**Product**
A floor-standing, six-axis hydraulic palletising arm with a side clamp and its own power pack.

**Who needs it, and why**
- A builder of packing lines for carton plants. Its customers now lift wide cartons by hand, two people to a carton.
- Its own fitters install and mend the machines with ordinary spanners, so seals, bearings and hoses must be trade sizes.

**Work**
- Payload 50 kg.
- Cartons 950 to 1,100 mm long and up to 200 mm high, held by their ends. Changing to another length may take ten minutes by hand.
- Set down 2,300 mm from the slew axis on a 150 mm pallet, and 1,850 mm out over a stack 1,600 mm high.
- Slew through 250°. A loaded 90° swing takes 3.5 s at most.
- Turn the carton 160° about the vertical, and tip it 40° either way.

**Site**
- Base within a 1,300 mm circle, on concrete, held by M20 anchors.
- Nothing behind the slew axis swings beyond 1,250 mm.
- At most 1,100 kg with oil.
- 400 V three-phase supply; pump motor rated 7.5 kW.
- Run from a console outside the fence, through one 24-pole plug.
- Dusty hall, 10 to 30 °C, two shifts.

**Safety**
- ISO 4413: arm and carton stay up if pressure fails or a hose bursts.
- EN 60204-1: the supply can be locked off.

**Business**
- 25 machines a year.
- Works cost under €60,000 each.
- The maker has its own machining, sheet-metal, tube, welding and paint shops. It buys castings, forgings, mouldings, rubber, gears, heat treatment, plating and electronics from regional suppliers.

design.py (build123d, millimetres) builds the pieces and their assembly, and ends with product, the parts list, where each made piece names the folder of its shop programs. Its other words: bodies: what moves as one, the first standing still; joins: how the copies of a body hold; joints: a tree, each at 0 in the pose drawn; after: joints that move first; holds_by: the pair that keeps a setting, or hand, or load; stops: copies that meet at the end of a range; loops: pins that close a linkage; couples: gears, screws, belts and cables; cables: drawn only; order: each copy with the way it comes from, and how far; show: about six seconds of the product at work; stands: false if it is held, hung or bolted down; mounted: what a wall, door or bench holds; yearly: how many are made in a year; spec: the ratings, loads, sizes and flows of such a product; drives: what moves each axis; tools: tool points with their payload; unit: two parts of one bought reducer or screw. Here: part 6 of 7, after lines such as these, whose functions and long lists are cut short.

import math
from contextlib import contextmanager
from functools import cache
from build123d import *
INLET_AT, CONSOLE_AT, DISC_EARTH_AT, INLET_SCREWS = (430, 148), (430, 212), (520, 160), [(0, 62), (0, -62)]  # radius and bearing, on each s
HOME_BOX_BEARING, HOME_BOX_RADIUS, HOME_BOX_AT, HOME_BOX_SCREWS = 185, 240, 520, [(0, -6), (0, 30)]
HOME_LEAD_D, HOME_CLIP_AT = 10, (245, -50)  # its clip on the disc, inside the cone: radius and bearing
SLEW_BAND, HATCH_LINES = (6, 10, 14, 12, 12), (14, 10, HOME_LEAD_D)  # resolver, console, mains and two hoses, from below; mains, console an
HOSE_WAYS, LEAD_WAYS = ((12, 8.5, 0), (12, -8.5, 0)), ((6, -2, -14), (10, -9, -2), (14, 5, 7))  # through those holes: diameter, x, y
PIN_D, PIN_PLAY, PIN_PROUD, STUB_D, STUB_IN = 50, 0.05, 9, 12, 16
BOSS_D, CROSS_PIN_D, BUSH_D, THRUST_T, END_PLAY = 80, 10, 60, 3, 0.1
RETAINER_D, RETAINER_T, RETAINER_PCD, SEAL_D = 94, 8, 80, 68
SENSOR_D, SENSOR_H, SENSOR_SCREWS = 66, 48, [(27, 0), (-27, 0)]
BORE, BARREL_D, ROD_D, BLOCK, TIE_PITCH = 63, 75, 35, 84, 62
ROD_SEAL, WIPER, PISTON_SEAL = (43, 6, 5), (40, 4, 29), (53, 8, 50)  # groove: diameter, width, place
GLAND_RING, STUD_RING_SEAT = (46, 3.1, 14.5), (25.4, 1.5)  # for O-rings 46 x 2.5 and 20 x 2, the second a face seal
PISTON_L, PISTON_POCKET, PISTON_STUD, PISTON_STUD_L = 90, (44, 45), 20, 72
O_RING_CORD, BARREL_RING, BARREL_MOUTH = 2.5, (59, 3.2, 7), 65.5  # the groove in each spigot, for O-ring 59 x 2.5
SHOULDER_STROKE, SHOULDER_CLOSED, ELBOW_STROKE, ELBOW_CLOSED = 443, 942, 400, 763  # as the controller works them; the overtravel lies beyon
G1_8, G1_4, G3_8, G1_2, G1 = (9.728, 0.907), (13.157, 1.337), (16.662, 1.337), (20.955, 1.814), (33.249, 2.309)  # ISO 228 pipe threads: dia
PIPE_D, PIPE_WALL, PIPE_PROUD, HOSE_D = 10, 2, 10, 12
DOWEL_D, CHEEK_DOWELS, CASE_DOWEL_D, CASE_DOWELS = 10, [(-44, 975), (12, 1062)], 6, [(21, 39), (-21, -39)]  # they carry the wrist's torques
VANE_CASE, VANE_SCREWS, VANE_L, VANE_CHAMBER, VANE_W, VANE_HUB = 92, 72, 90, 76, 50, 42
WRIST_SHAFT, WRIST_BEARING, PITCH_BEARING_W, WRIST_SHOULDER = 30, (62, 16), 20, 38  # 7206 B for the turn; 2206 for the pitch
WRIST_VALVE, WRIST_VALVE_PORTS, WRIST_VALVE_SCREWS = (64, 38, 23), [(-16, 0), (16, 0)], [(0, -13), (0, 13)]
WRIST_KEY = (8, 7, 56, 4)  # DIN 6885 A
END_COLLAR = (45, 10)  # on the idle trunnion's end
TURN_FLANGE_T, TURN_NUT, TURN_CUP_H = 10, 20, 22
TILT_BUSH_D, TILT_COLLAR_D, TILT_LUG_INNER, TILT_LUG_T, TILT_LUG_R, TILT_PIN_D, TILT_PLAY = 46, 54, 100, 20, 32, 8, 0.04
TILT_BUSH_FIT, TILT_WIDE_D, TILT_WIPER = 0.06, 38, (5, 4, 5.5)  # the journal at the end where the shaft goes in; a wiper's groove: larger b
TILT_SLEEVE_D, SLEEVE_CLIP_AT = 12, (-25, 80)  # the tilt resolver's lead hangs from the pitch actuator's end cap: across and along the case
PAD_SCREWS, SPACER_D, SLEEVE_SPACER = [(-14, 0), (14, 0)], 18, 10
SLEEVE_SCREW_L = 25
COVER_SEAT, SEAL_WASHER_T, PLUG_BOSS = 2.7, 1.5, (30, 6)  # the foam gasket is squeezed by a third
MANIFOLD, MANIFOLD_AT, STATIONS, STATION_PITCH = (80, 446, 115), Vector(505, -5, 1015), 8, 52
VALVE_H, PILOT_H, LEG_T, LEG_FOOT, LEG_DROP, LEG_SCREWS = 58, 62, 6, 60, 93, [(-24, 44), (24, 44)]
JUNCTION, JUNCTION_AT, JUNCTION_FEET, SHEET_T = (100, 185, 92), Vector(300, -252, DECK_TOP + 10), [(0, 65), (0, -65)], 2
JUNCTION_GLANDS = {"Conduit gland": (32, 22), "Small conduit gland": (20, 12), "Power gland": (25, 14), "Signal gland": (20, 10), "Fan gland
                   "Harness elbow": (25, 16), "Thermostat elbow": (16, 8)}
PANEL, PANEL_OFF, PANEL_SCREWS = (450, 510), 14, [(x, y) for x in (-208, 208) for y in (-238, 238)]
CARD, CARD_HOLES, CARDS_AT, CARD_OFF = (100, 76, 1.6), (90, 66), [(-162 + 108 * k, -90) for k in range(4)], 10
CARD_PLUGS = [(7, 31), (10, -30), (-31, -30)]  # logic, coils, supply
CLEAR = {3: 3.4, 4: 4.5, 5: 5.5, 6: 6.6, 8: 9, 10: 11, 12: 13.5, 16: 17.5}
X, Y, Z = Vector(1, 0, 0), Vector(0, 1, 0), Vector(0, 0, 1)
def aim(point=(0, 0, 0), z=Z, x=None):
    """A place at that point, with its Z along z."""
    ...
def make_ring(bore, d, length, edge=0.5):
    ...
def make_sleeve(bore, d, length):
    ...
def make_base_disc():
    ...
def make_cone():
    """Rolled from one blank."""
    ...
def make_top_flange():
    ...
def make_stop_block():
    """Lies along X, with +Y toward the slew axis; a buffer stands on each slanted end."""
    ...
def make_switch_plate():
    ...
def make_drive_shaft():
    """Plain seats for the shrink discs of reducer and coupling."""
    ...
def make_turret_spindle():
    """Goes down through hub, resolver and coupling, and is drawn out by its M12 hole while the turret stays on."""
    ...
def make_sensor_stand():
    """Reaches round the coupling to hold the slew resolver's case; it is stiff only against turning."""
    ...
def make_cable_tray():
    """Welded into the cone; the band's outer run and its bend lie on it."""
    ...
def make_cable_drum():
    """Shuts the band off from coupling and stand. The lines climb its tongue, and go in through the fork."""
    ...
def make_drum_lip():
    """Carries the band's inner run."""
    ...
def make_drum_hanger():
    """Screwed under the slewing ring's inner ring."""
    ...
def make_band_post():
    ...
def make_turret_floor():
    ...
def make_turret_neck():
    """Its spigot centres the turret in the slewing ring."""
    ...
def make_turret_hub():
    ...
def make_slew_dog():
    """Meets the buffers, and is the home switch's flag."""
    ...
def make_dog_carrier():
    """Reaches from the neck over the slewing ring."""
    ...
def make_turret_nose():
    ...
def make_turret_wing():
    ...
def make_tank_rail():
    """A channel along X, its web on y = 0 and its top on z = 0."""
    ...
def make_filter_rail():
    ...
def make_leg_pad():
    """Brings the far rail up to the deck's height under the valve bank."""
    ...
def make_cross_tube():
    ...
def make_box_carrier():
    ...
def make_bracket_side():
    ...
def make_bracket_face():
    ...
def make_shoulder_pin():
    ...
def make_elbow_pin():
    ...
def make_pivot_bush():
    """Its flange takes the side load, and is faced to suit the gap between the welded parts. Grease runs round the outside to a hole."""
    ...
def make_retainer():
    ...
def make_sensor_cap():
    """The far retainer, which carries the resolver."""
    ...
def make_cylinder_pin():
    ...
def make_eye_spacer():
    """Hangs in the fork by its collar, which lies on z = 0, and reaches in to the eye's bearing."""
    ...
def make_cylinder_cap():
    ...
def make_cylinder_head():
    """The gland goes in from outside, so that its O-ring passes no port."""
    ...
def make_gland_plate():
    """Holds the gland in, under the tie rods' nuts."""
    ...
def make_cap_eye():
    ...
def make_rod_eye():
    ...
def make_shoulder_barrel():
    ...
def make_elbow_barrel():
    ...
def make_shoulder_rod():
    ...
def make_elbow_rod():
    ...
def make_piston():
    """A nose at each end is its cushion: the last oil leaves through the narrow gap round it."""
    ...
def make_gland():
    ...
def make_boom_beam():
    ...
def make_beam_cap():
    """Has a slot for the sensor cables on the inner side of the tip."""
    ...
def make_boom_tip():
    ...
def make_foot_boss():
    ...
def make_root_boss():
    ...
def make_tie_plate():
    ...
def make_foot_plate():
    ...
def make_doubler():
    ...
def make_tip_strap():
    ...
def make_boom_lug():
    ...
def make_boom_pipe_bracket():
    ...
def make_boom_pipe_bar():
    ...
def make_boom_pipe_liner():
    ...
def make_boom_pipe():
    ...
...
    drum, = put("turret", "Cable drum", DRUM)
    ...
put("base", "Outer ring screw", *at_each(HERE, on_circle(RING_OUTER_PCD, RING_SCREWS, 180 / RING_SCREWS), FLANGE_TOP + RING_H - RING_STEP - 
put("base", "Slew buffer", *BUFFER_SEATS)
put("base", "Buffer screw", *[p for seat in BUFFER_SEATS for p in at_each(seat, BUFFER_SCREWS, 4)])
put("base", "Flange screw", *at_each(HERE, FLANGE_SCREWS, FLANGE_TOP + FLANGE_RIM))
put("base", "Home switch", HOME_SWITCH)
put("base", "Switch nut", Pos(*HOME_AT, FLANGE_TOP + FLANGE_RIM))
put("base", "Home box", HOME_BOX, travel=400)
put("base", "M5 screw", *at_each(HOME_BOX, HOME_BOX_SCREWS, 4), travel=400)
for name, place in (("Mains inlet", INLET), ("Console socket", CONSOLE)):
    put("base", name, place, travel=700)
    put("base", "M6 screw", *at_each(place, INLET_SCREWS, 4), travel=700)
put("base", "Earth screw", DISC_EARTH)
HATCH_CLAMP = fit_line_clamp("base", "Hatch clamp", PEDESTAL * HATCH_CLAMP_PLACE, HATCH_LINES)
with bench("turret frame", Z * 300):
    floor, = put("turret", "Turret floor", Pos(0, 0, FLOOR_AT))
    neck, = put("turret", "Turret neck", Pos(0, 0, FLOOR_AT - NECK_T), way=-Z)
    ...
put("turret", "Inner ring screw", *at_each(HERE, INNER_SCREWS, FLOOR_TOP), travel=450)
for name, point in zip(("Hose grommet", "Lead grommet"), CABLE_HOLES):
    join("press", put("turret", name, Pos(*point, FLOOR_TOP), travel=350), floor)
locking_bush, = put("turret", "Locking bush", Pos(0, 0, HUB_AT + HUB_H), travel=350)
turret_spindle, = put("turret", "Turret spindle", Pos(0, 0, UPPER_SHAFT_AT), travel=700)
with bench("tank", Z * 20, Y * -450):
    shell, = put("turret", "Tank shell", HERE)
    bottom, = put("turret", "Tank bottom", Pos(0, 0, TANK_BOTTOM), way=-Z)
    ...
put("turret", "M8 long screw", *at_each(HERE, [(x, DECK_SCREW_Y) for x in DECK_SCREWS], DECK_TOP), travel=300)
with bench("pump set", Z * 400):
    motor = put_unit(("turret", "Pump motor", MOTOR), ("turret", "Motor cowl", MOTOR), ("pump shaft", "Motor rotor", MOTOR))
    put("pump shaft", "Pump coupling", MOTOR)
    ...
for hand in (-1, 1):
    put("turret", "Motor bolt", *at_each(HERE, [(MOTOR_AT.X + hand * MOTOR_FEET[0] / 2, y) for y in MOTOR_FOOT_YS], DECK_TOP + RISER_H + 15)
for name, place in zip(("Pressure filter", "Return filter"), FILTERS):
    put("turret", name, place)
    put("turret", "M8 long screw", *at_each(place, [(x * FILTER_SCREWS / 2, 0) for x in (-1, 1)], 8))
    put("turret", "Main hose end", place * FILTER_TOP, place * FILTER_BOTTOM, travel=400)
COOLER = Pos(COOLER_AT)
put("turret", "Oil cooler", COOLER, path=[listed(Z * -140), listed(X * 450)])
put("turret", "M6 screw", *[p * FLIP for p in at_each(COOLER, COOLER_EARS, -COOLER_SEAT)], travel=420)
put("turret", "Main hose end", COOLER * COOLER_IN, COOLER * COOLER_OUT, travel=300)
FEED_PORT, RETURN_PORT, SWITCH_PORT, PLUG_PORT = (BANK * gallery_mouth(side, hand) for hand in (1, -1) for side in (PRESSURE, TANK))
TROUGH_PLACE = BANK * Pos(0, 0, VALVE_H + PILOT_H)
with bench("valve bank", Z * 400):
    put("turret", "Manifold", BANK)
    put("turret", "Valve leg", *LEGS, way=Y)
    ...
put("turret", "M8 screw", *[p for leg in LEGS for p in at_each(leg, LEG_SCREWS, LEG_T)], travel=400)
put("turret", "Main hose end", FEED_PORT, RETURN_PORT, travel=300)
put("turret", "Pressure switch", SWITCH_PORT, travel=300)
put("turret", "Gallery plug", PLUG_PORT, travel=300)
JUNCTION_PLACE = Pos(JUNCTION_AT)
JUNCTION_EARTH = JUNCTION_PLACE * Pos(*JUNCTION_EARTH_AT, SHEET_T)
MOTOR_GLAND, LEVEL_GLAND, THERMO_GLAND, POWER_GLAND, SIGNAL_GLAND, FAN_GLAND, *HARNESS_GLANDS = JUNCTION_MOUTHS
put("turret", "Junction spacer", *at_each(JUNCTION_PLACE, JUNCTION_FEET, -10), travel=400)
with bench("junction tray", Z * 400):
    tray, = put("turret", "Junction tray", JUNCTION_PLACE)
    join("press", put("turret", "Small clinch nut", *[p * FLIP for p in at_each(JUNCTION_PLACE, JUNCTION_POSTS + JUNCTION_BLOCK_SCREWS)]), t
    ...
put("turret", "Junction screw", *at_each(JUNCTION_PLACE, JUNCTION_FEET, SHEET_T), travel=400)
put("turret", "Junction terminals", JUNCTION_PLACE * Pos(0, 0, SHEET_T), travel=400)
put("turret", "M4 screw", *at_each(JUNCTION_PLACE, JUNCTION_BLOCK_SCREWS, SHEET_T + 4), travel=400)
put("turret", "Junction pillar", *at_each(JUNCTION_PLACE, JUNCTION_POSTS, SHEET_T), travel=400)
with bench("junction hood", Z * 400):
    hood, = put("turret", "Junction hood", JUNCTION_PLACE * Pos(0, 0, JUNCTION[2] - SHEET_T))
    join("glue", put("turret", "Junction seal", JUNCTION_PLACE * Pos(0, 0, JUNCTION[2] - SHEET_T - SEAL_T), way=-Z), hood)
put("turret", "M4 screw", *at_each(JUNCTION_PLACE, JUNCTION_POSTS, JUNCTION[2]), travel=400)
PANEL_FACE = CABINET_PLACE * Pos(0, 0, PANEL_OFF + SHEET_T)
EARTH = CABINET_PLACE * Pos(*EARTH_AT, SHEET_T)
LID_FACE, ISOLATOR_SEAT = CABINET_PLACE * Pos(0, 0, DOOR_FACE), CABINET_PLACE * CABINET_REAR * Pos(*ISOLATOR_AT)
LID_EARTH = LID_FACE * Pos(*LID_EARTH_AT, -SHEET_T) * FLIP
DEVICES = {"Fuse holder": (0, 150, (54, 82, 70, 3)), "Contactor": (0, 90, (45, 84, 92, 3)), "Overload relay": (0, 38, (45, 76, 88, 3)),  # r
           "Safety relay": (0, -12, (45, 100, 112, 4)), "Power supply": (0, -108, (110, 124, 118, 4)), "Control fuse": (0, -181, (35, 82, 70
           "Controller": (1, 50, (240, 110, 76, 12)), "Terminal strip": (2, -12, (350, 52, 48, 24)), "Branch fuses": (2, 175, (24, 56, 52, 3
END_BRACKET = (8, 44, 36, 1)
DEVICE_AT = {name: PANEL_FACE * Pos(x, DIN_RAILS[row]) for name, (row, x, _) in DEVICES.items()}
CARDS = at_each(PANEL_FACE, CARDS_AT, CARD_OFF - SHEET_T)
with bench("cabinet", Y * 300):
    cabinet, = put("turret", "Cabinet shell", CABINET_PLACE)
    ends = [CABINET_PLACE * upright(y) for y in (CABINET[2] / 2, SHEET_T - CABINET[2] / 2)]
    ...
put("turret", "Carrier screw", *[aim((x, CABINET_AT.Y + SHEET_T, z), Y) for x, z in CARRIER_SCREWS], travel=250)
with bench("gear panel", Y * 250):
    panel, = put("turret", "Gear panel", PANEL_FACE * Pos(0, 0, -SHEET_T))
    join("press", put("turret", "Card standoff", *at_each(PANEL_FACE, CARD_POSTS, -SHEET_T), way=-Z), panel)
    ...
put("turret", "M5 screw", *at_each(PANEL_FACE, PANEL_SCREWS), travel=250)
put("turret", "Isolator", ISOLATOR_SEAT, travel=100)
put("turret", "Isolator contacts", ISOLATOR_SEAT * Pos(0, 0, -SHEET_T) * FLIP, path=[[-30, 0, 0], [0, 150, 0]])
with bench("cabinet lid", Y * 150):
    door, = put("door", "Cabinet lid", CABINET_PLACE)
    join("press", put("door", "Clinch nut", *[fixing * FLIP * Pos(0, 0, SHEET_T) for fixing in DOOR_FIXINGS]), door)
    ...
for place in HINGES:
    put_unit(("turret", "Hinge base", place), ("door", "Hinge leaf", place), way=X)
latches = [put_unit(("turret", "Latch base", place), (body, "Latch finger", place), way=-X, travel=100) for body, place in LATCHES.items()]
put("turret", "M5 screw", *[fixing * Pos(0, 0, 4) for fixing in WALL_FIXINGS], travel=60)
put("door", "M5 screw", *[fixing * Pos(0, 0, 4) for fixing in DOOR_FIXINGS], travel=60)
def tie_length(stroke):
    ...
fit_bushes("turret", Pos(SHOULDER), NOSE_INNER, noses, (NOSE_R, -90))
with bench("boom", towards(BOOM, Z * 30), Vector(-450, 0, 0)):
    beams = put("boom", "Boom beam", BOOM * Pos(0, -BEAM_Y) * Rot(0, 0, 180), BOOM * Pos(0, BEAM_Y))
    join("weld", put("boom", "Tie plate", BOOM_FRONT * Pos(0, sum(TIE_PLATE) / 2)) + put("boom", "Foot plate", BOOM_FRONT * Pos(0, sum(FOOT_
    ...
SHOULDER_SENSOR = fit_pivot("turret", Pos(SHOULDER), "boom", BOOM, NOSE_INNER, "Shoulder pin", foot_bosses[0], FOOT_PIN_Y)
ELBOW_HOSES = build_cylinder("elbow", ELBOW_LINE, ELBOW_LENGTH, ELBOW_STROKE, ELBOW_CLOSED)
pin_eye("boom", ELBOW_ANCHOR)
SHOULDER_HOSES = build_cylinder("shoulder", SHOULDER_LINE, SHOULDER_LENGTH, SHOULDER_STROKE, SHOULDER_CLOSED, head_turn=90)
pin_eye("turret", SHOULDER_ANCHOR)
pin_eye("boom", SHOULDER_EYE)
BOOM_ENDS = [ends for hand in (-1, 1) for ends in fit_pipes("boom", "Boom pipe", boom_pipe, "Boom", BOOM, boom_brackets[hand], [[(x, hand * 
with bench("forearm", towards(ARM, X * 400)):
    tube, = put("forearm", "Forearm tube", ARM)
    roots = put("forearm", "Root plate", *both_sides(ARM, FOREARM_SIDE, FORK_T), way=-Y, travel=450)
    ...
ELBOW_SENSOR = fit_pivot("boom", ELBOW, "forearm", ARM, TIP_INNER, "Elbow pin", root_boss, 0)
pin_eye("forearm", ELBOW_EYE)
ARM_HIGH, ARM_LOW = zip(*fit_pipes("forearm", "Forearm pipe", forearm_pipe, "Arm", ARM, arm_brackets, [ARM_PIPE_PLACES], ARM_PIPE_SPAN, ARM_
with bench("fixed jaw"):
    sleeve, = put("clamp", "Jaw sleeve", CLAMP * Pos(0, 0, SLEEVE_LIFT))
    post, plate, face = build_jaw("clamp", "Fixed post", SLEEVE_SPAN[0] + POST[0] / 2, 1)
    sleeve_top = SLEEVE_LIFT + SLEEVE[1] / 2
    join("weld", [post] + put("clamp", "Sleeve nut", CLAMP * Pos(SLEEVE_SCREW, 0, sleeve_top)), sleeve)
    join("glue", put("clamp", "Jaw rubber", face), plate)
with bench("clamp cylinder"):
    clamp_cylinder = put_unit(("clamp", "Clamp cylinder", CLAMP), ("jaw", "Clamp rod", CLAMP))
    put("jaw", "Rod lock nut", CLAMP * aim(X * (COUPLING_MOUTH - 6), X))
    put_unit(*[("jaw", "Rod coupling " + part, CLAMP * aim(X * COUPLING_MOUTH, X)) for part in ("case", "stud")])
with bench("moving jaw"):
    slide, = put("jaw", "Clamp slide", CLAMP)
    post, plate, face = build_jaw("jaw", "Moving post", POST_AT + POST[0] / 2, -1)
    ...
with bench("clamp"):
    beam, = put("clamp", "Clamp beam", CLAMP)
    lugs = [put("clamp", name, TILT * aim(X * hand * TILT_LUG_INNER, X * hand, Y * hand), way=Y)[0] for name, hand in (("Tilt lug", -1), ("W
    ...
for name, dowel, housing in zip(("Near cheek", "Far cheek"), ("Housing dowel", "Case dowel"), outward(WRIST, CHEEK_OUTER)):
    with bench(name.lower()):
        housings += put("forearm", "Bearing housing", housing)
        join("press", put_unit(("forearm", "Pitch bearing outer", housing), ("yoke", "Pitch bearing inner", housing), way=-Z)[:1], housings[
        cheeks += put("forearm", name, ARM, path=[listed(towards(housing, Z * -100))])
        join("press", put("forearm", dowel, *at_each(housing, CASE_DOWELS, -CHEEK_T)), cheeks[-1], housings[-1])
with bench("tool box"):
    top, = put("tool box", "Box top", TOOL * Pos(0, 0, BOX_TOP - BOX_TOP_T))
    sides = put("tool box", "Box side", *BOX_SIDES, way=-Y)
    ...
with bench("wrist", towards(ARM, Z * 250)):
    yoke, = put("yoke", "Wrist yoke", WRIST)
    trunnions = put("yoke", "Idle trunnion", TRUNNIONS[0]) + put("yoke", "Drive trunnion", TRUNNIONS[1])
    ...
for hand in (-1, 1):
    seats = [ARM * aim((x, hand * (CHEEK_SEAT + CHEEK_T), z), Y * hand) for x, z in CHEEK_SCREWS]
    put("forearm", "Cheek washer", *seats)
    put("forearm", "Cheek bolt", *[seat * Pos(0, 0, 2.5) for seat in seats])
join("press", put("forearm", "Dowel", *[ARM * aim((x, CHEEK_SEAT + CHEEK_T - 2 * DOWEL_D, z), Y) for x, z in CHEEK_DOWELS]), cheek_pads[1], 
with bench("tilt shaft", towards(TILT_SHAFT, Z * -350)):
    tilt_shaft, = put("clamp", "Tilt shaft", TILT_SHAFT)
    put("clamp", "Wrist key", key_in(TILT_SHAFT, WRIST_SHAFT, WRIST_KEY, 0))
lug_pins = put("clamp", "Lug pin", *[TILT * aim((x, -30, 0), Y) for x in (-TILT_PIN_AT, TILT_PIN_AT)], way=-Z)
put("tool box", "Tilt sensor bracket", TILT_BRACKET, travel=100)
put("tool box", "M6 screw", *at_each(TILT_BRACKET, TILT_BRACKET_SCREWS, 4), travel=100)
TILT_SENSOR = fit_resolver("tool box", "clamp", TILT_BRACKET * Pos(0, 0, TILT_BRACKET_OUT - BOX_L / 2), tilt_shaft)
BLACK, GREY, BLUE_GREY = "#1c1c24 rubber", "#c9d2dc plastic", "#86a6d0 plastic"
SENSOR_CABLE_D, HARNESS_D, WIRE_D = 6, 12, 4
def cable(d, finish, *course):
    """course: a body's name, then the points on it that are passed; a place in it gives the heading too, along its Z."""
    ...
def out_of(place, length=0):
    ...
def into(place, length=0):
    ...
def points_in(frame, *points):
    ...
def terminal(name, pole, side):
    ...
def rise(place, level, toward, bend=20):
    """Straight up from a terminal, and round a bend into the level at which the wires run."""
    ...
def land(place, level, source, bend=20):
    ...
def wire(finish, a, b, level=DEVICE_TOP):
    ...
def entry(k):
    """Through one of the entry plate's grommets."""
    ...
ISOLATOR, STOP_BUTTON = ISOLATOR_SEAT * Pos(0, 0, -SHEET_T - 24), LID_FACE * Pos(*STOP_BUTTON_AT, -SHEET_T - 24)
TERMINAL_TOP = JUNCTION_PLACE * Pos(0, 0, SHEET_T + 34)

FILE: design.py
cable(SENSOR_CABLE_D, BLACK, "turret", out_of(SWITCH_PORT, SWITCH_L), (492, -315, 990), (500, -290, 1115), TROUGH_PLACE * aim((0, -TROUGH[1] / 2, 16), Y))
cable(HARNESS_D, BLUE_GREY, "turret", aim((MANIFOLD_AT.X - TROUGH[0] / 2, 60, TROUGH_PLACE.position.Z + 16), -X), (385, 70, 1125), (320, 110, 1045), (320, 200, 940), (420, 275, 860), (490, 370, 750),
      (480, 410, 660), *entry(9), into(terminal("Terminal strip", 9, 1)))
cable(14, BLACK, "turret", out_of(POWER_GLAND, -30), out_of(POWER_GLAND, 28), (460, -172, 866), (540, -90, 830), (570, 40, 720), (585, 200, 635), (550, 320, 635), (490, 370, 635), *entry(8),
      (320, 402, 618), (235, 422, 650), (195, 425, 760), into(terminal("Overload relay", 1, -1)))
cable(10, BLACK, "turret", out_of(SIGNAL_GLAND, -30), out_of(SIGNAL_GLAND, 28), (450, -150, 858), (560, -110, 800), (590, -150, 480), (628, -195, 190), (595, -155, 92), (500, -115, 125), (460, -70, 230), (490, 100, 370),
      (540, 300, 440), (495, 405, 485), *entry(1), into(terminal("Terminal strip", 5, 1)))
cable(8, BLACK, "turret", TERMINAL_TOP * Pos(-6, 44), out_of(FAN_GLAND, -16), out_of(FAN_GLAND, 28), (450, -166, 888), (560, -120, 850), (660, -90, 830), (745, -70, 790), COOLER * aim((-25, -10, -5), -Z))
cable(WIRE_D, "green plastic", "turret", JUNCTION_PLACE * aim((-11, -52, 12), -Y), JUNCTION_EARTH * aim((3, 0, 9), -X))

# inside the control box
cable(WIRE_D, "brown plastic", "turret", ISOLATOR * aim((0, 28, 0), Y), *land(terminal("Fuse holder", 0, 1), 148, ISOLATOR.position))
cable(WIRE_D, "green plastic", "turret", ISOLATOR_SEAT * aim((0, 0, -SHEET_T - 58), -Z), *land(terminal("Terminal strip", 10, -1), 120, ISOLATOR.position))
cable(WIRE_D, "red plastic", "door", STOP_BUTTON * aim((18, 0, 0), X), *points_in(CABINET_PLACE, (222, 110, 168)), "turret", *points_in(CABINET_PLACE, (205, 150, 150)),
      *land(terminal("Safety relay", 3, -1), 132, STOP_BUTTON.position))
cable(WIRE_D, "green plastic", "turret", EARTH * Pos(0, 0, 14), *rise(EARTH, 60, DEVICE_AT["Terminal strip"].position)[1:], *land(terminal("Terminal strip", 1, -1), 60, EARTH.position))
cable(WIRE_D, "green plastic", "door", out_of(LID_EARTH, 14), *points_in(CABINET_PLACE, (222, -125, 150)), "turret", *land(terminal("Terminal strip", 23, 1), 84, LID_EARTH.position))
for finish, a, b in (("brown", ("Fuse holder", 1, -1), ("Contactor", 1, 1)), ("brown", ("Contactor", 1, -1), ("Overload relay", 1, 1)), ("brown", ("Fuse holder", 2, -1), ("Control fuse", 0, 1)),
                     ("red", ("Power supply", 3, 1), ("Branch fuses", 1, 1)), ("blue", ("Power supply", 2, -1), ("Terminal strip", 3, 1)),
                     ("red", ("Branch fuses", 0, -1), ("Controller", 0, 1)), ("red", ("Branch fuses", 1, -1), ("Terminal strip", 17, -1)), ("red", ("Branch fuses", 2, -1), ("Safety relay", 0, 1)),
                     ("red", ("Safety relay", 3, 1), ("Contactor", 2, 1)), ("red", ("Safety relay", 0, -1), ("Terminal strip", 12, 1)),
                     ("blue", ("Overload relay", 2, -1), ("Controller", 9, 1)), ("blue", ("Terminal strip", 15, 1), ("Controller", 8, -1))):
    wire(finish, terminal(*a), terminal(*b))
for finish, x, device in (("brown", -15, ("Control fuse", 0, -1)), ("black", 15, ("Power supply", 0, -1))):
    wire(finish, PANEL_FACE * Pos(TRANSFORMER_AT[0] + x, TRANSFORMER_AT[1] + 36, TRANSFORMER_FOOT + (TRANSFORMER_CORE[2] + TRANSFORMER_COIL[2]) / 2), terminal(*device))
for k, card in enumerate(CARDS):
    logic, coils, supply = at_each(card, CARD_PLUGS, CARD[2] + 9)
    wire("blue", logic, terminal("Controller", 6 + k + (k > 1), -1), 88)
    wire("black", coils, terminal("Terminal strip", 6 * k + 2, -1), 64)
    wire("red", supply, terminal("Terminal strip", 6 * k + 4, -1), 72)


if __name__ == "__main__":
    assembly = Compound(children=[
        *[at * make_base_disc() for at in AT["Base disc"]],  # Base disc
        *[at * make_cone() for at in AT["Cone"]],  # Cone
        *[at * make_top_flange() for at in AT["Top flange"]],  # Top flange
        *[at * make_switch_plate() for at in AT["Switch plate"]],  # Switch plate
        *[at * make_stop_block() for at in AT["Stop block"]],  # Stop block
        *[at * make_reducer_housing() for at in AT["Reducer housing"]],  # Reducer housing
        *[at * make_worm_wheel() for at in AT["Worm wheel"]],  # Worm wheel
        *[at * make_worm() for at in AT["Worm"]],  # Worm
        *[at * make_cap_screw(12, 35) for at in AT["Reducer screw"]],  # Reducer screw
        *[at * make_slew_motor() for at in AT["Slew motor"]],  # Slew motor
        *[at * make_slew_motor_rotor() for at in AT["Slew motor rotor"]],  # Slew motor rotor
        *[at * make_hose_end(G1_4, 19, HOSE_D, HOSE_END_L, 6) for at in AT["Hose end"]],  # Hose end
        *[at * make_hose_end(G3_8, 22, LARGE_HOSE_D, HOSE_END_L, 9) for at in AT["Large hose end"]],  # Large hose end
        *[at * make_cap_screw(8, 25) for at in AT["Slew motor screw"]],  # Slew motor screw
        *[at * make_twin_valve(6) for at in AT["Slew valve"]],  # Slew valve
        *[at * make_sensor_stand() for at in AT["Sensor stand"]],  # Sensor stand
        *[at * make_line_clip(SENSOR_CABLE_D) for at in AT["Lead clip"]],  # Lead clip
        *[at * make_line_clip(TILT_SLEEVE_D) for at in AT["Sleeve clip"]],  # Sleeve clip
        *[at * make_line_clip(HOME_LEAD_D) for at in AT["Home lead clip"]],  # Home lead clip
        *[at * make_cap_screw(4, 8) for at in AT["Clip screw"]],  # Clip screw
        *[at * make_cable_tray() for at in AT["Cable tray"]],  # Cable tray
        *[at * make_cable_drum() for at in AT["Cable drum"]],  # Cable drum
        *[at * make_drum_lip() for at in AT["Drum lip"]],  # Drum lip
        *[at * make_drum_hanger() for at in AT["Drum hanger"]],  # Drum hanger
        *[at * make_cap_screw(16, 20) for at in AT["Hanger screw"]],  # Hanger screw
        *[at * make_band_post() for at in AT["Band post"]],  # Band post
        *[at * make_line_clamp(SLEW_BAND) for at in AT["Band clamp"]],  # Band clamp
        *[at * make_line_clamp(HATCH_LINES) for at in AT["Hatch clamp"]],  # Hatch clamp
        *[at * make_cap_screw(5, 30) for at in AT["Line clamp screw"]],  # Line clamp screw
        *[at * make_cap_screw(8, 16) for at in AT["M8 screw"]],  # M8 screw
        *[at * make_drive_shaft() for at in AT["Drive shaft"]],  # Drive shaft
        *[at * make_slew_resolver() for at in AT["Slew resolver"]],  # Slew resolver
        *[at * make_slew_resolver_rotor() for at in AT["Slew resolver rotor"]],  # Slew resolver rotor
        *[at * make_cap_screw(5, 35) for at in AT["Slew resolver screw"]],  # Slew resolver screw
        *[at * make_slew_coupling() for at in AT["Slew coupling"]],  # Slew coupling
        *[at * make_turret_spindle() for at in AT["Turret spindle"]],  # Turret spindle
        *[at * make_slewing_ring(True) for at in AT["Slewing ring outer"]],  # Slewing ring outer
        *[at * make_slewing_ring(False) for at in AT["Slewing ring inner"]],  # Slewing ring inner
        *[at * make_cap_screw(16, 50) for at in AT["Outer ring screw"]],  # Outer ring screw
        *[at * make_buffer() for at in AT["Slew buffer"]],  # Slew buffer
        *[at * make_cap_screw(8, 16) for at in AT["Buffer screw"]],  # Buffer screw
        *[at * make_hex_bolt(8, 16) for at in AT["Flange screw"]],  # Flange screw
        *[at * make_stud(12, 42) for at in AT["Home switch"]],  # Home switch
        *[at * make_nut(12, 6) for at in AT["Switch nut"]],  # Switch nut
        *[at * make_small_box(44, 84, 30, tuple(HOME_BOX_SCREWS), CLEAR[5]) for at in AT["Home box"]],  # Home box
        *[at * make_cap_screw(5, 10) for at in AT["M5 screw"]],  # M5 screw
        *[at * make_small_box(90, 150, 70, tuple(INLET_SCREWS), CLEAR[6]) for at in AT["Mains inlet"]],  # Mains inlet
        *[at * make_small_box(90, 150, 70, tuple(INLET_SCREWS), CLEAR[6]) for at in AT["Console socket"]],  # Console socket
        *[at * make_cap_screw(6, 16) for at in AT["M6 screw"]],  # M6 screw
        *[at * make_hex_bolt(6, 16) for at in AT["Earth screw"]],  # Earth screw
        *[at * make_turret_floor() for at in AT["Turret floor"]],  # Turret floor
        *[at * make_turret_neck() for at in AT["Turret neck"]],  # Turret neck
        *[at * make_turret_hub() for at in AT["Turret hub"]],  # Turret hub
        *[at * make_dog_carrier() for at in AT["Dog carrier"]],  # Dog carrier
        *[at * make_slew_dog() for at in AT["Slew dog"]],  # Slew dog
        *[at * make_bracket_side() for at in AT["Bracket side"]],  # Bracket side
        *[at * make_bracket_face() for at in AT["Bracket face"]],  # Bracket face
        *[at * make_tank_rail() for at in AT["Tank rail"]],  # Tank rail
        *[at * make_filter_rail() for at in AT["Filter rail"]],  # Filter rail
        *[at * make_cross_tube() for at in AT["Cross tube"]],  # Cross tube
        *[at * make_turret_wing() for at in AT["Turret wing"]],  # Turret wing
        *[at * make_turret_nose() for at in AT["Turret nose"]],  # Turret nose
        *[at * make_box_carrier() for at in AT["Box carrier"]],  # Box carrier
        *[at * make_leg_pad() for at in AT["Leg pad"]],  # Leg pad

        *[at * make_cap_screw(16, 70) for at in AT["Inner ring screw"]],  # Inner ring screw
        *[at * make_floor_grommet(HOSE_WAYS) for at in AT["Hose grommet"]],  # Hose grommet
        *[at * make_floor_grommet(LEAD_WAYS) for at in AT["Lead grommet"]],  # Lead grommet
        *[at * make_locking_bush() for at in AT["Locking bush"]],  # Locking bush
        *[at * make_cap_screw(12, 30) for at in AT["M12 screw"]],  # M12 screw
        *[at * make_tank_shell() for at in AT["Tank shell"]],  # Tank shell
        *[at * make_tank_bottom() for at in AT["Tank bottom"]],  # Tank bottom
        *[at * make_cover_bar() for at in AT["Cover bar"]],  # Cover bar
        *[at * make_cover_boss() for at in AT["Cover boss"]],  # Cover boss
        *[at * make_tank_baffle() for at in AT["Tank baffle"]],  # Tank baffle
        *[at * make_plug_boss() for at in AT["Plug boss"]],  # Plug boss
        *[at * make_tank_back() for at in AT["Tank back"]],  # Tank back
        *[at * make_tank_socket() for at in AT["Tank socket"]],  # Tank socket
        *[at * make_tank_deck() for at in AT["Tank deck"]],  # Tank deck
        *[at * make_motor_riser() for at in AT["Motor riser"]],  # Motor riser
        *[at * make_tank_keel() for at in AT["Tank keel"]],  # Tank keel
        *[at * make_plug_pad() for at in AT["Plug pad"]],  # Plug pad
        *[at * make_tank_strip() for at in AT["Tank strip"]],  # Tank strip
        *[at * make_plug(G1_8, 14, 8) for at in AT["Tank plug"]],  # Tank plug
        *[at * make_level_gauge() for at in AT["Level gauge"]],  # Level gauge
        *[at * make_gauge_bolt() for at in AT["Gauge bolt"]],  # Gauge bolt
        *[at * make_nut(10) for at in AT["M10 nut"]],  # M10 nut
        *[at * make_tank_fitting(G1, 46, 150) for at in AT["Strainer"]],  # Strainer
        *[at * make_tank_fitting(G1_2, 41, 150) for at in AT["Return diffuser"]],  # Return diffuser
        *[at * make_tank_fitting(G3_8, 41) for at in AT["Drain bush"]],  # Drain bush
        *[at * make_cover_gasket() for at in AT["Cover gasket"]],  # Cover gasket
        *[at * make_cleanout_cover() for at in AT["Cleanout cover"]],  # Cleanout cover
        *[at * make_sleeve(12, 19, SEAL_WASHER_T) for at in AT["Cover seal washer"]],  # Cover seal washer
        *[at * make_hex_bolt(12, 60) for at in AT["Cover bolt"]],  # Cover bolt
        *[at * make_breather() for at in AT["Breather"]],  # Breather
        *[at * make_level_switch() for at in AT["Level switch"]],  # Level switch
        *[at * make_thermostat() for at in AT["Oil thermostat"]],  # Oil thermostat
        *[at * make_cap_screw(8, 20) for at in AT["M8 long screw"]],  # M8 long screw
        *[at * make_pump_motor() for at in AT["Pump motor"]],  # Pump motor
        *[at * make_motor_cowl() for at in AT["Motor cowl"]],  # Motor cowl
        *[at * make_motor_rotor() for at in AT["Motor rotor"]],  # Motor rotor
        *[at * make_pump_coupling() for at in AT["Pump coupling"]],  # Pump coupling
        *[at * make_stud(8, 12) for at in AT["Coupling set screw"]],  # Coupling set screw
        *[at * make_bell_housing() for at in AT["Bell housing"]],  # Bell housing
        *[at * make_cap_screw(10, 25) for at in AT["M10 screw"]],  # M10 screw
        *[at * make_pump() for at in AT["Pump"]],  # Pump
        *[at * make_pump_rotor() for at in AT["Pump rotor"]],  # Pump rotor
        *[at * make_hose_end(G1_2, 27, MAIN_HOSE_D, MAIN_END_L, 12) for at in AT["Main hose end"]],  # Main hose end
        *[at * make_hose_end(G1, 41, SUCTION_HOSE_D, SUCTION_END_L, 24) for at in AT["Suction hose end"]],  # Suction hose end
        *[at * make_hex_bolt(10, 25) for at in AT["Motor bolt"]],  # Motor bolt
        *[at * make_filter() for at in AT["Pressure filter"]],  # Pressure filter
        *[at * make_filter() for at in AT["Return filter"]],  # Return filter
        *[at * make_oil_cooler() for at in AT["Oil cooler"]],  # Oil cooler
        *[at * make_manifold() for at in AT["Manifold"]],  # Manifold
        *[at * make_valve_leg() for at in AT["Valve leg"]],  # Valve leg
        *[at * make_valve_body() for at in AT["Relief valve body"]],  # Relief valve body
        *[at * make_valve_pilot() for at in AT["Relief valve pilot"]],  # Relief valve pilot
        *[at * make_valve_body() for at in AT["Valve body"]],  # Valve body
        *[at * make_valve_pilot() for at in AT["Valve pilot"]],  # Valve pilot
        *[at * make_valve_body() for at in AT["Small valve body"]],  # Small valve body
        *[at * make_valve_pilot() for at in AT["Small valve pilot"]],  # Small valve pilot
        *[at * make_valve_body() for at in AT["Turn valve body"]],  # Turn valve body
        *[at * make_valve_pilot() for at in AT["Turn valve pilot"]],  # Turn valve pilot
        *[at * make_cap_screw(5, 30) for at in AT["Valve screw"]],  # Valve screw
        *[at * make_valve_trough() for at in AT["Valve trough"]],  # Valve trough
        *[at * make_inline_valve(REDUCING_L, 5, adjuster=True) for at in AT["Reducing valve"]],  # Reducing valve
        *[at * make_inline_valve(REGULATOR_L, 6) for at in AT["Flow regulator"]],  # Flow regulator
        *[at * make_pressure_switch() for at in AT["Pressure switch"]],  # Pressure switch
        *[at * make_plug(G1_2, 27, 12) for at in AT["Gallery plug"]],  # Gallery plug
        *[at * make_sleeve(CLEAR[6], 16, 10) for at in AT["Junction spacer"]],  # Junction spacer
        *[at * make_junction_tray() for at in AT["Junction tray"]],  # Junction tray
        *[at * make_junction_front() for at in AT["Junction front"]],  # Junction front
        *[at * make_junction_back() for at in AT["Junction back"]],  # Junction back
        *[at * make_clinch_nut(4) for at in AT["Small clinch nut"]],  # Small clinch nut
        *[at * make_nut(6) for at in AT["Earth nut"]],  # Earth nut
        *[at * make_cap_screw(6, 20) for at in AT["Junction screw"]],  # Junction screw
        *[at * make_small_box(36, 104, 34, tuple(JUNCTION_BLOCK_SCREWS), CLEAR[4]) for at in AT["Junction terminals"]],  # Junction terminals
        *[at * make_cap_screw(4, 10) for at in AT["M4 screw"]],  # M4 screw
        *[at * make_pillar(JUNCTION[2] - 2 * SHEET_T) for at in AT["Junction pillar"]],  # Junction pillar
        *[at * make_cable_gland(*JUNCTION_GLANDS["Conduit gland"]) for at in AT["Conduit gland"]],  # Conduit gland
        *[at * make_cable_gland(*JUNCTION_GLANDS["Small conduit gland"]) for at in AT["Small conduit gland"]],  # Small conduit gland
        *[at * make_cable_gland(*JUNCTION_GLANDS["Power gland"]) for at in AT["Power gland"]],  # Power gland
        *[at * make_cable_gland(*JUNCTION_GLANDS["Signal gland"]) for at in AT["Signal gland"]],  # Signal gland
        *[at * make_cable_gland(*JUNCTION_GLANDS["Fan gland"]) for at in AT["Fan gland"]],  # Fan gland
        *[at * make_elbow_gland(*JUNCTION_GLANDS["Harness elbow"]) for at in AT["Harness elbow"]],  # Harness elbow
        *[at * make_elbow_gland(*JUNCTION_GLANDS["Thermostat elbow"]) for at in AT["Thermostat elbow"]],  # Thermostat elbow
        *[at * make_conduit_nut(32) for at in AT["Conduit nut"]],  # Conduit nut
        *[at * make_conduit_nut(25) for at in AT["M25 gland nut"]],  # M25 gland nut
        *[at * make_conduit_nut(20) for at in AT["Small conduit nut"]],  # Small conduit nut
        *[at * make_conduit_nut(16) for at in AT["M16 gland nut"]],  # M16 gland nut
        *[at * make_junction_hood() for at in AT["Junction hood"]],  # Junction hood
        *[at * make_junction_seal() for at in AT["Junction seal"]],  # Junction seal
        *[at * make_cabinet_shell() for at in AT["Cabinet shell"]],  # Cabinet shell
        *[at * make_cabinet_end() for at in AT["Cabinet end"]],  # Cabinet end
        *[at * make_sleeve(5, 7.1, PANEL_OFF) for at in AT["Panel standoff"]],  # Panel standoff
        *[at * make_clinch_nut(5) for at in AT["Clinch nut"]],  # Clinch nut
        *[at * make_entry_plate() for at in AT["Entry plate"]],  # Entry plate
        *[at * make_cap_screw(5, 16) for at in AT["Entry screw"]],  # Entry screw
        *[at * make_cable_gland(20, 7) for at in AT["Cable gland"]],  # Cable gland
        *[at * make_nut(20, 10) for at in AT["Gland nut"]],  # Gland nut
        *[at * make_cap_screw(8, 12) for at in AT["Carrier screw"]],  # Carrier screw
        *[at * make_gear_panel() for at in AT["Gear panel"]],  # Gear panel
        *[at * make_sleeve(3, 4.2, CARD_OFF) for at in AT["Card standoff"]],  # Card standoff
        *[at * make_din_rail(0) for at in AT["DIN rail"]],  # DIN rail
        *[at * make_din_rail(1) for at in AT["Short DIN rail"]],  # Short DIN rail
        *[at * make_cap_screw(4, 6) for at in AT["Panel screw"]],  # Panel screw
        *[at * make_din_device(*END_BRACKET) for at in AT["End bracket"]],  # End bracket
        *[at * make_din_device(*DEVICES["Control fuse"][2]) for at in AT["Control fuse"]],  # Control fuse
        *[at * make_din_device(*DEVICES["Power supply"][2]) for at in AT["Power supply"]],  # Power supply
        *[at * make_din_device(*DEVICES["Safety relay"][2]) for at in AT["Safety relay"]],  # Safety relay
        *[at * make_din_device(*DEVICES["Terminal strip"][2]) for at in AT["Terminal strip"]],  # Terminal strip
        *[at * make_din_device(*DEVICES["Overload relay"][2]) for at in AT["Overload relay"]],  # Overload relay
        *[at * make_din_device(*DEVICES["Controller"][2]) for at in AT["Controller"]],  # Controller
        *[at * make_din_device(*DEVICES["Contactor"][2]) for at in AT["Contactor"]],  # Contactor
        *[at * make_din_device(*DEVICES["Fuse holder"][2]) for at in AT["Fuse holder"]],  # Fuse holder
        *[at * make_din_device(*DEVICES["Branch fuses"][2]) for at in AT["Branch fuses"]],  # Branch fuses
        *[at * make_transformer() for at in AT["Transformer"]],  # Transformer
        *[at * make_cap_screw(4, 8) for at in AT["Transformer screw"]],  # Transformer screw
        *[at * make_valve_card() for at in AT["Valve card"]],  # Valve card
        *[at * make_cap_screw(3, 8) for at in AT["Card screw"]],  # Card screw
        *[at * make_cabinet_lid() for at in AT["Cabinet lid"]],  # Cabinet lid
        *[at * make_door_gasket() for at in AT["Door gasket"]],  # Door gasket
        *[at * make_door_hinge(False) for at in AT["Hinge base"]],  # Hinge base
        *[at * make_door_hinge(True) for at in AT["Hinge leaf"]],  # Hinge leaf
        *[at * make_door_latch(False) for at in AT["Latch base"]],  # Latch base
        *[at * make_door_latch(True) for at in AT["Latch finger"]],  # Latch finger
        *[at * make_panel_control(50, 34, 18) for at in AT["Isolator"]],  # Isolator
        *[at * make_contact_block(56, 58) for at in AT["Isolator contacts"]],  # Isolator contacts
        *[at * make_panel_control(40, 32, 18) for at in AT["Stop button"]],  # Stop button
        *[at * make_contact_block(36, 46) for at in AT["Stop button contacts"]],  # Stop button contacts
        *[at * make_pivot_bush() for at in AT["Pivot bush"]],  # Pivot bush
        *[at * make_grease_nipple() for at in AT["Grease nipple"]],  # Grease nipple
        *[at * make_boom_beam() for at in AT["Boom beam"]],  # Boom beam
        *[at * make_tie_plate() for at in AT["Tie plate"]],  # Tie plate
        *[at * make_foot_plate() for at in AT["Foot plate"]],  # Foot plate
        *[at * make_foot_boss() for at in AT["Foot boss"]],  # Foot boss
        *[at * make_beam_cap() for at in AT["Beam cap"]],  # Beam cap
        *[at * make_boom_tip() for at in AT["Boom tip"]],  # Boom tip
        *[at * make_tip_strap() for at in AT["Tip strap"]],  # Tip strap
        *[at * make_doubler() for at in AT["Doubler"]],  # Doubler
        *[at * make_boom_lug() for at in AT["Boom lug"]],  # Boom lug
        *[at * make_boom_pipe_bracket() for at in AT["Boom pipe bracket"]],  # Boom pipe bracket
        *[at * make_slot_grommet() for at in AT["Slot grommet"]],  # Slot grommet
        *[at * make_beam_grommet() for at in AT["Beam grommet"]],  # Beam grommet
        *[at * make_shoulder_pin() for at in AT["Shoulder pin"]],  # Shoulder pin
        *[at * make_spring_pin(CROSS_PIN_D, BOSS_D) for at in AT["Cross pin"]],  # Cross pin
        *[at * make_retainer() for at in AT["Retainer"]],  # Retainer
        *[at * make_lip_seal(PIN_D - 1, SEAL_D, RETAINER_T) for at in AT["Dust seal"]],  # Dust seal
        *[at * make_cap_screw(6, 20) for at in AT["Retainer screw"]],  # Retainer screw
        *[at * make_sensor_cap() for at in AT["Sensor cap"]],  # Sensor cap
        *[at * make_cap_screw(6, 25) for at in AT["Sensor cap screw"]],  # Sensor cap screw
        *[at * make_resolver() for at in AT["Resolver"]],  # Resolver
        *[at * make_resolver_rotor() for at in AT["Resolver rotor"]],  # Resolver rotor
        *[at * make_cap_screw(4, 8) for at in AT["Resolver screw"]],  # Resolver screw
        *[at * make_elbow_rod() for at in AT["Elbow rod"]],  # Elbow rod
        *[at * make_o_ring(PISTON_STUD, 2) for at in AT["Stud O-ring"]],  # Stud O-ring
        *[at * make_piston() for at in AT["Piston"]],  # Piston
        *[at * make_lock_nut() for at in AT["Piston nut"]],  # Piston nut
        *[at * make_ring(PISTON_SEAL[0], BORE + 1.2, PISTON_SEAL[1], 1.5) for at in AT["Piston seal"]],  # Piston seal
        *[at * make_gland() for at in AT["Gland"]],  # Gland
        *[at * make_lip_seal(ROD_D - 1.2, *ROD_SEAL[:2]) for at in AT["Rod seal"]],  # Rod seal
        *[at * make_lip_seal(ROD_D - 0.5, *WIPER[:2]) for at in AT["Wiper"]],  # Wiper
        *[at * make_o_ring(GLAND_RING[0], O_RING_CORD) for at in AT["Gland O-ring"]],  # Gland O-ring
        *[at * make_cylinder_head() for at in AT["Cylinder head"]],  # Cylinder head
        *[at * make_gland_plate() for at in AT["Gland plate"]],  # Gland plate
        *[at * make_o_ring(BARREL_RING[0], O_RING_CORD) for at in AT["Barrel O-ring"]],  # Barrel O-ring
        *[at * make_cylinder_cap() for at in AT["Cylinder cap"]],  # Cylinder cap
        *[at * make_cap_eye() for at in AT["Cap eye"]],  # Cap eye
        *[at * make_elbow_barrel() for at in AT["Elbow barrel"]],  # Elbow barrel
        *[at * make_stud(10, tie_length(ELBOW_STROKE)) for at in AT["Elbow tie rod"]],  # Elbow tie rod
        *[at * make_rod_eye() for at in AT["Rod eye"]],  # Rod eye
        *[at * make_stud(6, 8) for at in AT["Eye set screw"]],  # Eye set screw
        *[at * make_eye_bearing(True) for at in AT["Eye bearing outer"]],  # Eye bearing outer
        *[at * make_eye_bearing(False) for at in AT["Eye bearing inner"]],  # Eye bearing inner
        *[at * make_eye_spacer() for at in AT["Eye spacer"]],  # Eye spacer
        *[at * make_holding_valve(twin=True) for at in AT["Holding valve"]],  # Holding valve
        *[at * make_holding_pipe_stud() for at in AT["Holding pipe stud"]],  # Holding pipe stud
        *[at * make_holding_pipe() for at in AT["Holding pipe"]],  # Holding pipe
        *[at * make_holding_pipe_banjo() for at in AT["Holding pipe banjo"]],  # Holding pipe banjo
        *[at * make_holding_pipe_bolt() for at in AT["Holding pipe bolt"]],  # Holding pipe bolt
        *[at * make_holding_valve(twin=False) for at in AT["Counterbalance valve"]],  # Counterbalance valve
        *[at * make_elbow_end(G1_4, 19, HOSE_D, 6) for at in AT["Hose elbow"]],  # Hose elbow
        *[at * make_banjo_end() for at in AT["Hose banjo"]],  # Hose banjo
        *[at * make_elbow_end(G3_8, 22, LARGE_HOSE_D, 9) for at in AT["Large hose elbow"]],  # Large hose elbow
        *[at * make_cylinder_pin() for at in AT["Cylinder pin"]],  # Cylinder pin
        *[at * make_circlip() for at in AT["Circlip"]],  # Circlip
        *[at * make_shoulder_rod() for at in AT["Shoulder rod"]],  # Shoulder rod
        *[at * make_shoulder_barrel() for at in AT["Shoulder barrel"]],  # Shoulder barrel
        *[at * make_stud(10, tie_length(SHOULDER_STROKE)) for at in AT["Shoulder tie rod"]],  # Shoulder tie rod
        *[at * make_boom_pipe() for at in AT["Boom pipe"]],  # Boom pipe
        *[at * make_pipe_union() for at in AT["Pipe union"]],  # Pipe union
        *[at * make_pipe_end() for at in AT["Pipe end"]],  # Pipe end
        *[at * make_boom_pipe_liner() for at in AT["Boom pipe liner"]],  # Boom pipe liner
        *[at * make_boom_pipe_bar() for at in AT["Boom pipe bar"]],  # Boom pipe bar
        *[at * make_cap_screw(5, 20) for at in AT["Pipe clamp screw"]],  # Pipe clamp screw
        *[at * make_forearm_tube() for at in AT["Forearm tube"]],  # Forearm tube
        *[at * make_root_plate() for at in AT["Root plate"]],  # Root plate
        *[at * make_root_boss() for at in AT["Root boss"]],  # Root boss
        *[at * make_cheek_pad() for at in AT["Cheek pad"]],  # Cheek pad
        *[at * make_hose_guide() for at in AT["Hose guide"]],  # Hose guide
        *[at * make_guide_bar() for at in AT["Guide bar"]],  # Guide bar
        *[at * make_hose_stay() for at in AT["Hose stay"]],  # Hose stay
        *[at * make_arm_pipe_bracket() for at in AT["Arm pipe bracket"]],  # Arm pipe bracket
        *[at * make_tube_bung() for at in AT["Tube bung"]],  # Tube bung
        *[at * make_forearm_pipe() for at in AT["Forearm pipe"]],  # Forearm pipe
        *[at * make_arm_pipe_liner() for at in AT["Arm pipe liner"]],  # Arm pipe liner
        *[at * make_arm_pipe_bar() for at in AT["Arm pipe bar"]],  # Arm pipe bar
        *[at * make_elbow_pin() for at in AT["Elbow pin"]],  # Elbow pin
        *[at * make_jaw_sleeve() for at in AT["Jaw sleeve"]],  # Jaw sleeve
        *[at * make_fixed_post() for at in AT["Fixed post"]],  # Fixed post
        *[at * make_jaw_plate() for at in AT["Jaw plate"]],  # Jaw plate
        *[at * make_sleeve_nut() for at in AT["Sleeve nut"]],  # Sleeve nut

        *[at * make_jaw_rubber() for at in AT["Jaw rubber"]],  # Jaw rubber
        *[at * make_clamp_cylinder() for at in AT["Clamp cylinder"]],  # Clamp cylinder
        *[at * make_clamp_rod() for at in AT["Clamp rod"]],  # Clamp rod
        *[at * make_nut(12, 6) for at in AT["Rod lock nut"]],  # Rod lock nut
        *[at * make_rod_coupling(True) for at in AT["Rod coupling case"]],  # Rod coupling case
        *[at * make_rod_coupling(False) for at in AT["Rod coupling stud"]],  # Rod coupling stud
        *[at * make_clamp_slide() for at in AT["Clamp slide"]],  # Clamp slide
        *[at * make_moving_post() for at in AT["Moving post"]],  # Moving post
        *[at * make_slide_plug() for at in AT["Slide plug"]],  # Slide plug
        *[at * make_slide_cap() for at in AT["Slide cap"]],  # Slide cap
        *[at * make_post_cap() for at in AT["Post cap"]],  # Post cap
        *[at * make_post_rib() for at in AT["Post rib"]],  # Post rib
        *[at * make_wear_pad() for at in AT["Wear pad"]],  # Wear pad
        *[at * make_flat_screw(3, 8) for at in AT["Pad screw"]],  # Pad screw
        *[at * make_clamp_beam() for at in AT["Clamp beam"]],  # Clamp beam
        *[at * make_tilt_lug() for at in AT["Tilt lug"]],  # Tilt lug
        *[at * make_wide_tilt_lug() for at in AT["Wide tilt lug"]],  # Wide tilt lug
        *[at * make_cap_screw(8, 12) for at in AT["Clamp screw"]],  # Clamp screw
        *[at * make_inline_valve(THROTTLE_H, 3) for at in AT["Clamp throttle"]],  # Clamp throttle
        *[at * make_crush_tube() for at in AT["Crush tube"]],  # Crush tube
        *[at * make_sleeve(CLEAR[10], SPACER_D, SLEEVE_SPACER) for at in AT["Sleeve spacer"]],  # Sleeve spacer
        *[at * make_hex_bolt(10, 90) for at in AT["Sleeve bolt"]],  # Sleeve bolt
        *[at * make_nut(10, 5) for at in AT["Sleeve lock nut"]],  # Sleeve lock nut
        *[at * make_hex_bolt(10, SLEEVE_SCREW_L) for at in AT["Sleeve screw"]],  # Sleeve screw
        *[at * make_near_cheek() for at in AT["Near cheek"]],  # Near cheek
        *[at * make_bearing_housing() for at in AT["Bearing housing"]],  # Bearing housing
        *[at * make_wrist_bearing(True, PITCH_BEARING_W) for at in AT["Pitch bearing outer"]],  # Pitch bearing outer
        *[at * make_wrist_bearing(False, PITCH_BEARING_W) for at in AT["Pitch bearing inner"]],  # Pitch bearing inner
        *[at * make_wrist_bearing(True, WRIST_BEARING[1]) for at in AT["Wrist bearing outer"]],  # Wrist bearing outer
        *[at * make_wrist_bearing(False, WRIST_BEARING[1]) for at in AT["Wrist bearing inner"]],  # Wrist bearing inner
        *[at * make_far_cheek() for at in AT["Far cheek"]],  # Far cheek
        *[at * make_box_top() for at in AT["Box top"]],  # Box top
        *[at * make_box_side() for at in AT["Box side"]],  # Box side
        *[at * make_box_apron() for at in AT["Box apron"]],  # Box apron
        *[at * make_tilt_bush() for at in AT["Tilt bush"]],  # Tilt bush
        *[at * make_wide_tilt_bush() for at in AT["Wide tilt bush"]],  # Wide tilt bush
        *[at * make_tilt_wiper(WRIST_SHAFT) for at in AT["Tilt wiper"]],  # Tilt wiper
        *[at * make_tilt_wiper(TILT_WIDE_D) for at in AT["Wide tilt wiper"]],  # Wide tilt wiper
        *[at * make_wrist_yoke() for at in AT["Wrist yoke"]],  # Wrist yoke
        *[at * make_idle_trunnion() for at in AT["Idle trunnion"]],  # Idle trunnion
        *[at * make_drive_trunnion() for at in AT["Drive trunnion"]],  # Drive trunnion
        *[at * make_spring_pin(DOWEL_D, 2 * DOWEL_D) for at in AT["Dowel"]],  # Dowel
        *[at * make_turn_spindle() for at in AT["Turn spindle"]],  # Turn spindle
        *[at * make_bearing_spacer() for at in AT["Bearing spacer"]],  # Bearing spacer
        *[at * make_key(WRIST_KEY) for at in AT["Wrist key"]],  # Wrist key
        *[at * make_turn_actuator() for at in AT["Turn actuator"]],  # Turn actuator
        *[at * make_turn_rotor() for at in AT["Turn rotor"]],  # Turn rotor
        *[at * make_twin_valve(5) for at in AT["Wrist valve"]],  # Wrist valve
        *[at * make_cap_screw(8, 100) for at in AT["Turn actuator screw"]],  # Turn actuator screw
        *[at * make_sleeve(20.4, 40, DISC_SPRING_T) for at in AT["Disc spring"]],  # Disc spring
        *[at * make_nut(TURN_NUT, 10) for at in AT["Spindle nut"]],  # Spindle nut
        *[at * make_sensor_spacer() for at in AT["Sensor spacer"]],  # Sensor spacer
        *[at * make_cap_screw(4, 30) for at in AT["Long resolver screw"]],  # Long resolver screw
        *[at * make_tilt_actuator() for at in AT["Tilt actuator"]],  # Tilt actuator
        *[at * make_tilt_rotor() for at in AT["Tilt rotor"]],  # Tilt rotor
        *[at * make_tilt_shim() for at in AT["Tilt shim"]],  # Tilt shim
        *[at * make_cap_screw(8, 25) for at in AT["Tilt actuator screw"]],  # Tilt actuator screw
        *[at * make_cap_screw(8, 30) for at in AT["Housing screw"]],  # Housing screw
        *[at * make_dowel_pin(CASE_DOWEL_D, 40) for at in AT["Case dowel"]],  # Case dowel
        *[at * make_spring_pin(CASE_DOWEL_D, 30) for at in AT["Housing dowel"]],  # Housing dowel
        *[at * make_circlip() for at in AT["Trunnion circlip"]],  # Trunnion circlip
        *[at * make_ring(WRIST_SHAFT, *END_COLLAR) for at in AT["Trunnion collar"]],  # Trunnion collar
        *[at * make_pitch_actuator() for at in AT["Pitch actuator"]],  # Pitch actuator
        *[at * make_pitch_rotor() for at in AT["Pitch rotor"]],  # Pitch rotor
        *[at * make_cap_screw(8, 120) for at in AT["Pitch actuator screw"]],  # Pitch actuator screw
        *[at * make_sleeve(13, 24, 2.5) for at in AT["Cheek washer"]],  # Cheek washer
        *[at * make_hex_bolt(12, 25) for at in AT["Cheek bolt"]],  # Cheek bolt
        *[at * make_tilt_shaft() for at in AT["Tilt shaft"]],  # Tilt shaft
        *[at * make_spring_pin(TILT_PIN_D, 60) for at in AT["Lug pin"]],  # Lug pin
        *[at * make_tilt_sensor_bracket() for at in AT["Tilt sensor bracket"]],  # Tilt sensor bracket
    ])

RED, DARK_RED, ORANGE, YELLOW, PALE_YELLOW, BLUE = (f"{c} paint" for c in ("#cc1220", "#7a0e18", "#f27428", "#f2d25e", "#fbf0b0", "#2f6fb4"))
ZINC = "zinc steel"
S235, S355, DC01, C45, CRMO = "mild steel S235", "structural steel S355", "steel DC01", "steel C45", "alloy steel 42CrMo4"
BRONZE, ALUMINIUM = "phosphor bronze", "aluminium 6061-T6"
COARSE = {4: 0.7, 5: 0.8, 8: 1.25, 10: 1.5, 12: 1.75, 16: 2}

OIL_BAR = 100

SLEWING_RING = "four-point slewing ring bearing 400x220x50, sealed, with centring diameters, inner ring tapped through"
WORM_REDUCER = "worm gear reducer 50:1, 1500 N m, with centring spigot 100, hollow output 55 with shrink-disc clamp 2500 N m"
SLEW_MOTOR = "hydraulic motor 36 cm3, 51 N m at 100 bar, with a face for a flanged valve"
PUMP_MOTOR = "induction motor 400 V 7.5 kW 1440 rpm, IEC 132 B34, fan cooled"
PUMP = "variable piston pump 23 cm3, 100 bar, SAE B"
VALVE = "proportional valve ISO 4401-03, A and B vented at rest, two coils 24 V 0.8 A"
SMALL_VALVE, TURN_VALVE = (f"pressure-compensated proportional valve ISO 4401-03, {flow} L/min, A and B vented at rest, two coils 24 V 0.8 A" for flow in (3.5, 2.5))
RELIEF_VALVE = "relief and dump valve ISO 4401-03, 110 bar, coil 24 V 0.8 A"
PITCH_ACTUATOR = "hydraulic double-vane rotary actuator 490 N m at 110 bar, hollow shaft 30"
TURN_ACTUATOR = "hydraulic single-vane rotary actuator 245 N m at 110 bar, 190 degrees between its stops, hollow shaft 30"
TILT_ACTUATOR = PITCH_ACTUATOR + " with keyway, long body"
CLAMP_CYLINDER = "hydraulic cylinder 32/16 x 150 with pilot check valve, 160 bar"
DOOR_HINGE, DOOR_LATCH = "screw-on cabinet hinge 40 long, with a stop at 110 degrees", "quarter-turn swing latch with detents and padlock eye"
FLOATING_JOINT = "floating piston rod coupling M12, 1 mm radial, 10 kN"


def thread(size, mouth, depth, is_male):
    d, pitch = size if isinstance(size, tuple) else (size, COARSE[size])
    return {"male": is_male, "d": d, "pitch": pitch, "from": listed(mouth.position), "to": listed((mouth * Pos(0, 0, -depth)).position)}


def male(size, length=11):
    return [thread(size, HERE, length, True)]


def female(size, mouths, depth):
    return [thread(size, mouth, depth, False) for mouth in mouths]


def pad_threads(pad):
    return female(5, at_each(valve_pad(*pad), WRIST_VALVE_SCREWS), 8.5)


RESOLVER_THREADS = female(4, at_each(HERE, SENSOR_SCREWS, VANE_L), 10)


def made(material, finish, *names):
    return {name: {"folder": name.lower().replace(" ", "_"), "material": material, "finish": finish} for name in names}


def standard(name, finish=None):
    return {"bought": name, **({"finish": finish} if finish else {})}


def bought(name, finish, grams, threads=None, **words):
    return {"bought": name, "finish": finish, "grams": grams, **({"threads": threads} if threads else {}), **words}


def hinge(name, on, moves, point, axis, span=None):
    return {"name": name, "type": "hinge", "on": on, "moves": moves, "at": listed(point), "axis": listed(axis), **({"range": list(span)} if span else {})}


def slide(name, on, moves, place, way, span):
    return {"name": name, "type": "slide", "on": on, "moves": moves, "at": listed(place.position), "axis": listed(towards(place, way)), "range": listed(span)}


PILOT_THREAD = female(5, [Pos(0, 0, VALVE_H + PILOT_H)], 12)
OPERATOR_THREAD, CONTACTS_THREAD = [thread((22, 1), Pos(0, 0, -SHEET_T), 16, True)], female((22, 1), [FLIP], 19)
PIECES = {
    **made(S235, RED, "Base disc", "Cone", "Top flange", "Stop block", "Switch plate", "Cable tray", "Band post", "Tank shell", "Tank back", "Tank bottom", "Tank baffle", "Tank deck", "Tank socket", "Cover bar",
           "Cover boss", "Plug boss", "Plug pad", "Tank strip", "Tank keel", "Motor riser", "Valve leg", "Leg pad", "Box carrier"),
    **made(DC01, RED, "Cleanout cover", "Junction tray", "Junction front", "Junction back", "Junction hood", "Cabinet shell", "Cabinet end", "Cabinet lid"),
    **made(S235, DARK_RED, "Sensor stand", "Cable drum", "Drum lip", "Drum hanger"),
    **made(S355, DARK_RED, "Turret neck", "Dog carrier", "Slew dog"),
    **made(S355, ORANGE, "Turret floor", "Turret hub", "Turret nose", "Turret wing", "Tank rail", "Filter rail", "Cross tube", "Bracket side", "Bracket face",
           "Boom beam", "Beam cap", "Boom tip", "Foot boss", "Root boss", "Tie plate", "Foot plate", "Doubler", "Tip strap", "Boom lug", "Boom pipe bracket",
           "Forearm tube", "Root plate", "Cheek pad", "Arm pipe bracket", "Boom pipe bar", "Arm pipe bar"),
    **made(S235, ORANGE, "Retainer", "Boom pipe", "Forearm pipe", "Hose guide", "Guide bar"),
    **made(C45, ORANGE, "Rod eye"),
    **made(CRMO, ORANGE, "Cylinder pin"),
    **made(CRMO, "steel", "Drive shaft", "Turret spindle", "Shoulder pin", "Elbow pin", "Drive trunnion", "Idle trunnion", "Turn spindle", "Tilt shaft"),
    **made(S235, ZINC, "Eye spacer", "Bearing spacer", "Sensor cap", "Tilt sensor bracket", "Hose stay", "Holding pipe"),
    **made(BRONZE, "bronze", "Pivot bush", "Gland", "Tilt bush", "Wide tilt bush"),
    **made(S355, ZINC, "Cylinder cap", "Cylinder head", "Gland plate", "Cap eye", "Shoulder barrel", "Elbow barrel"),
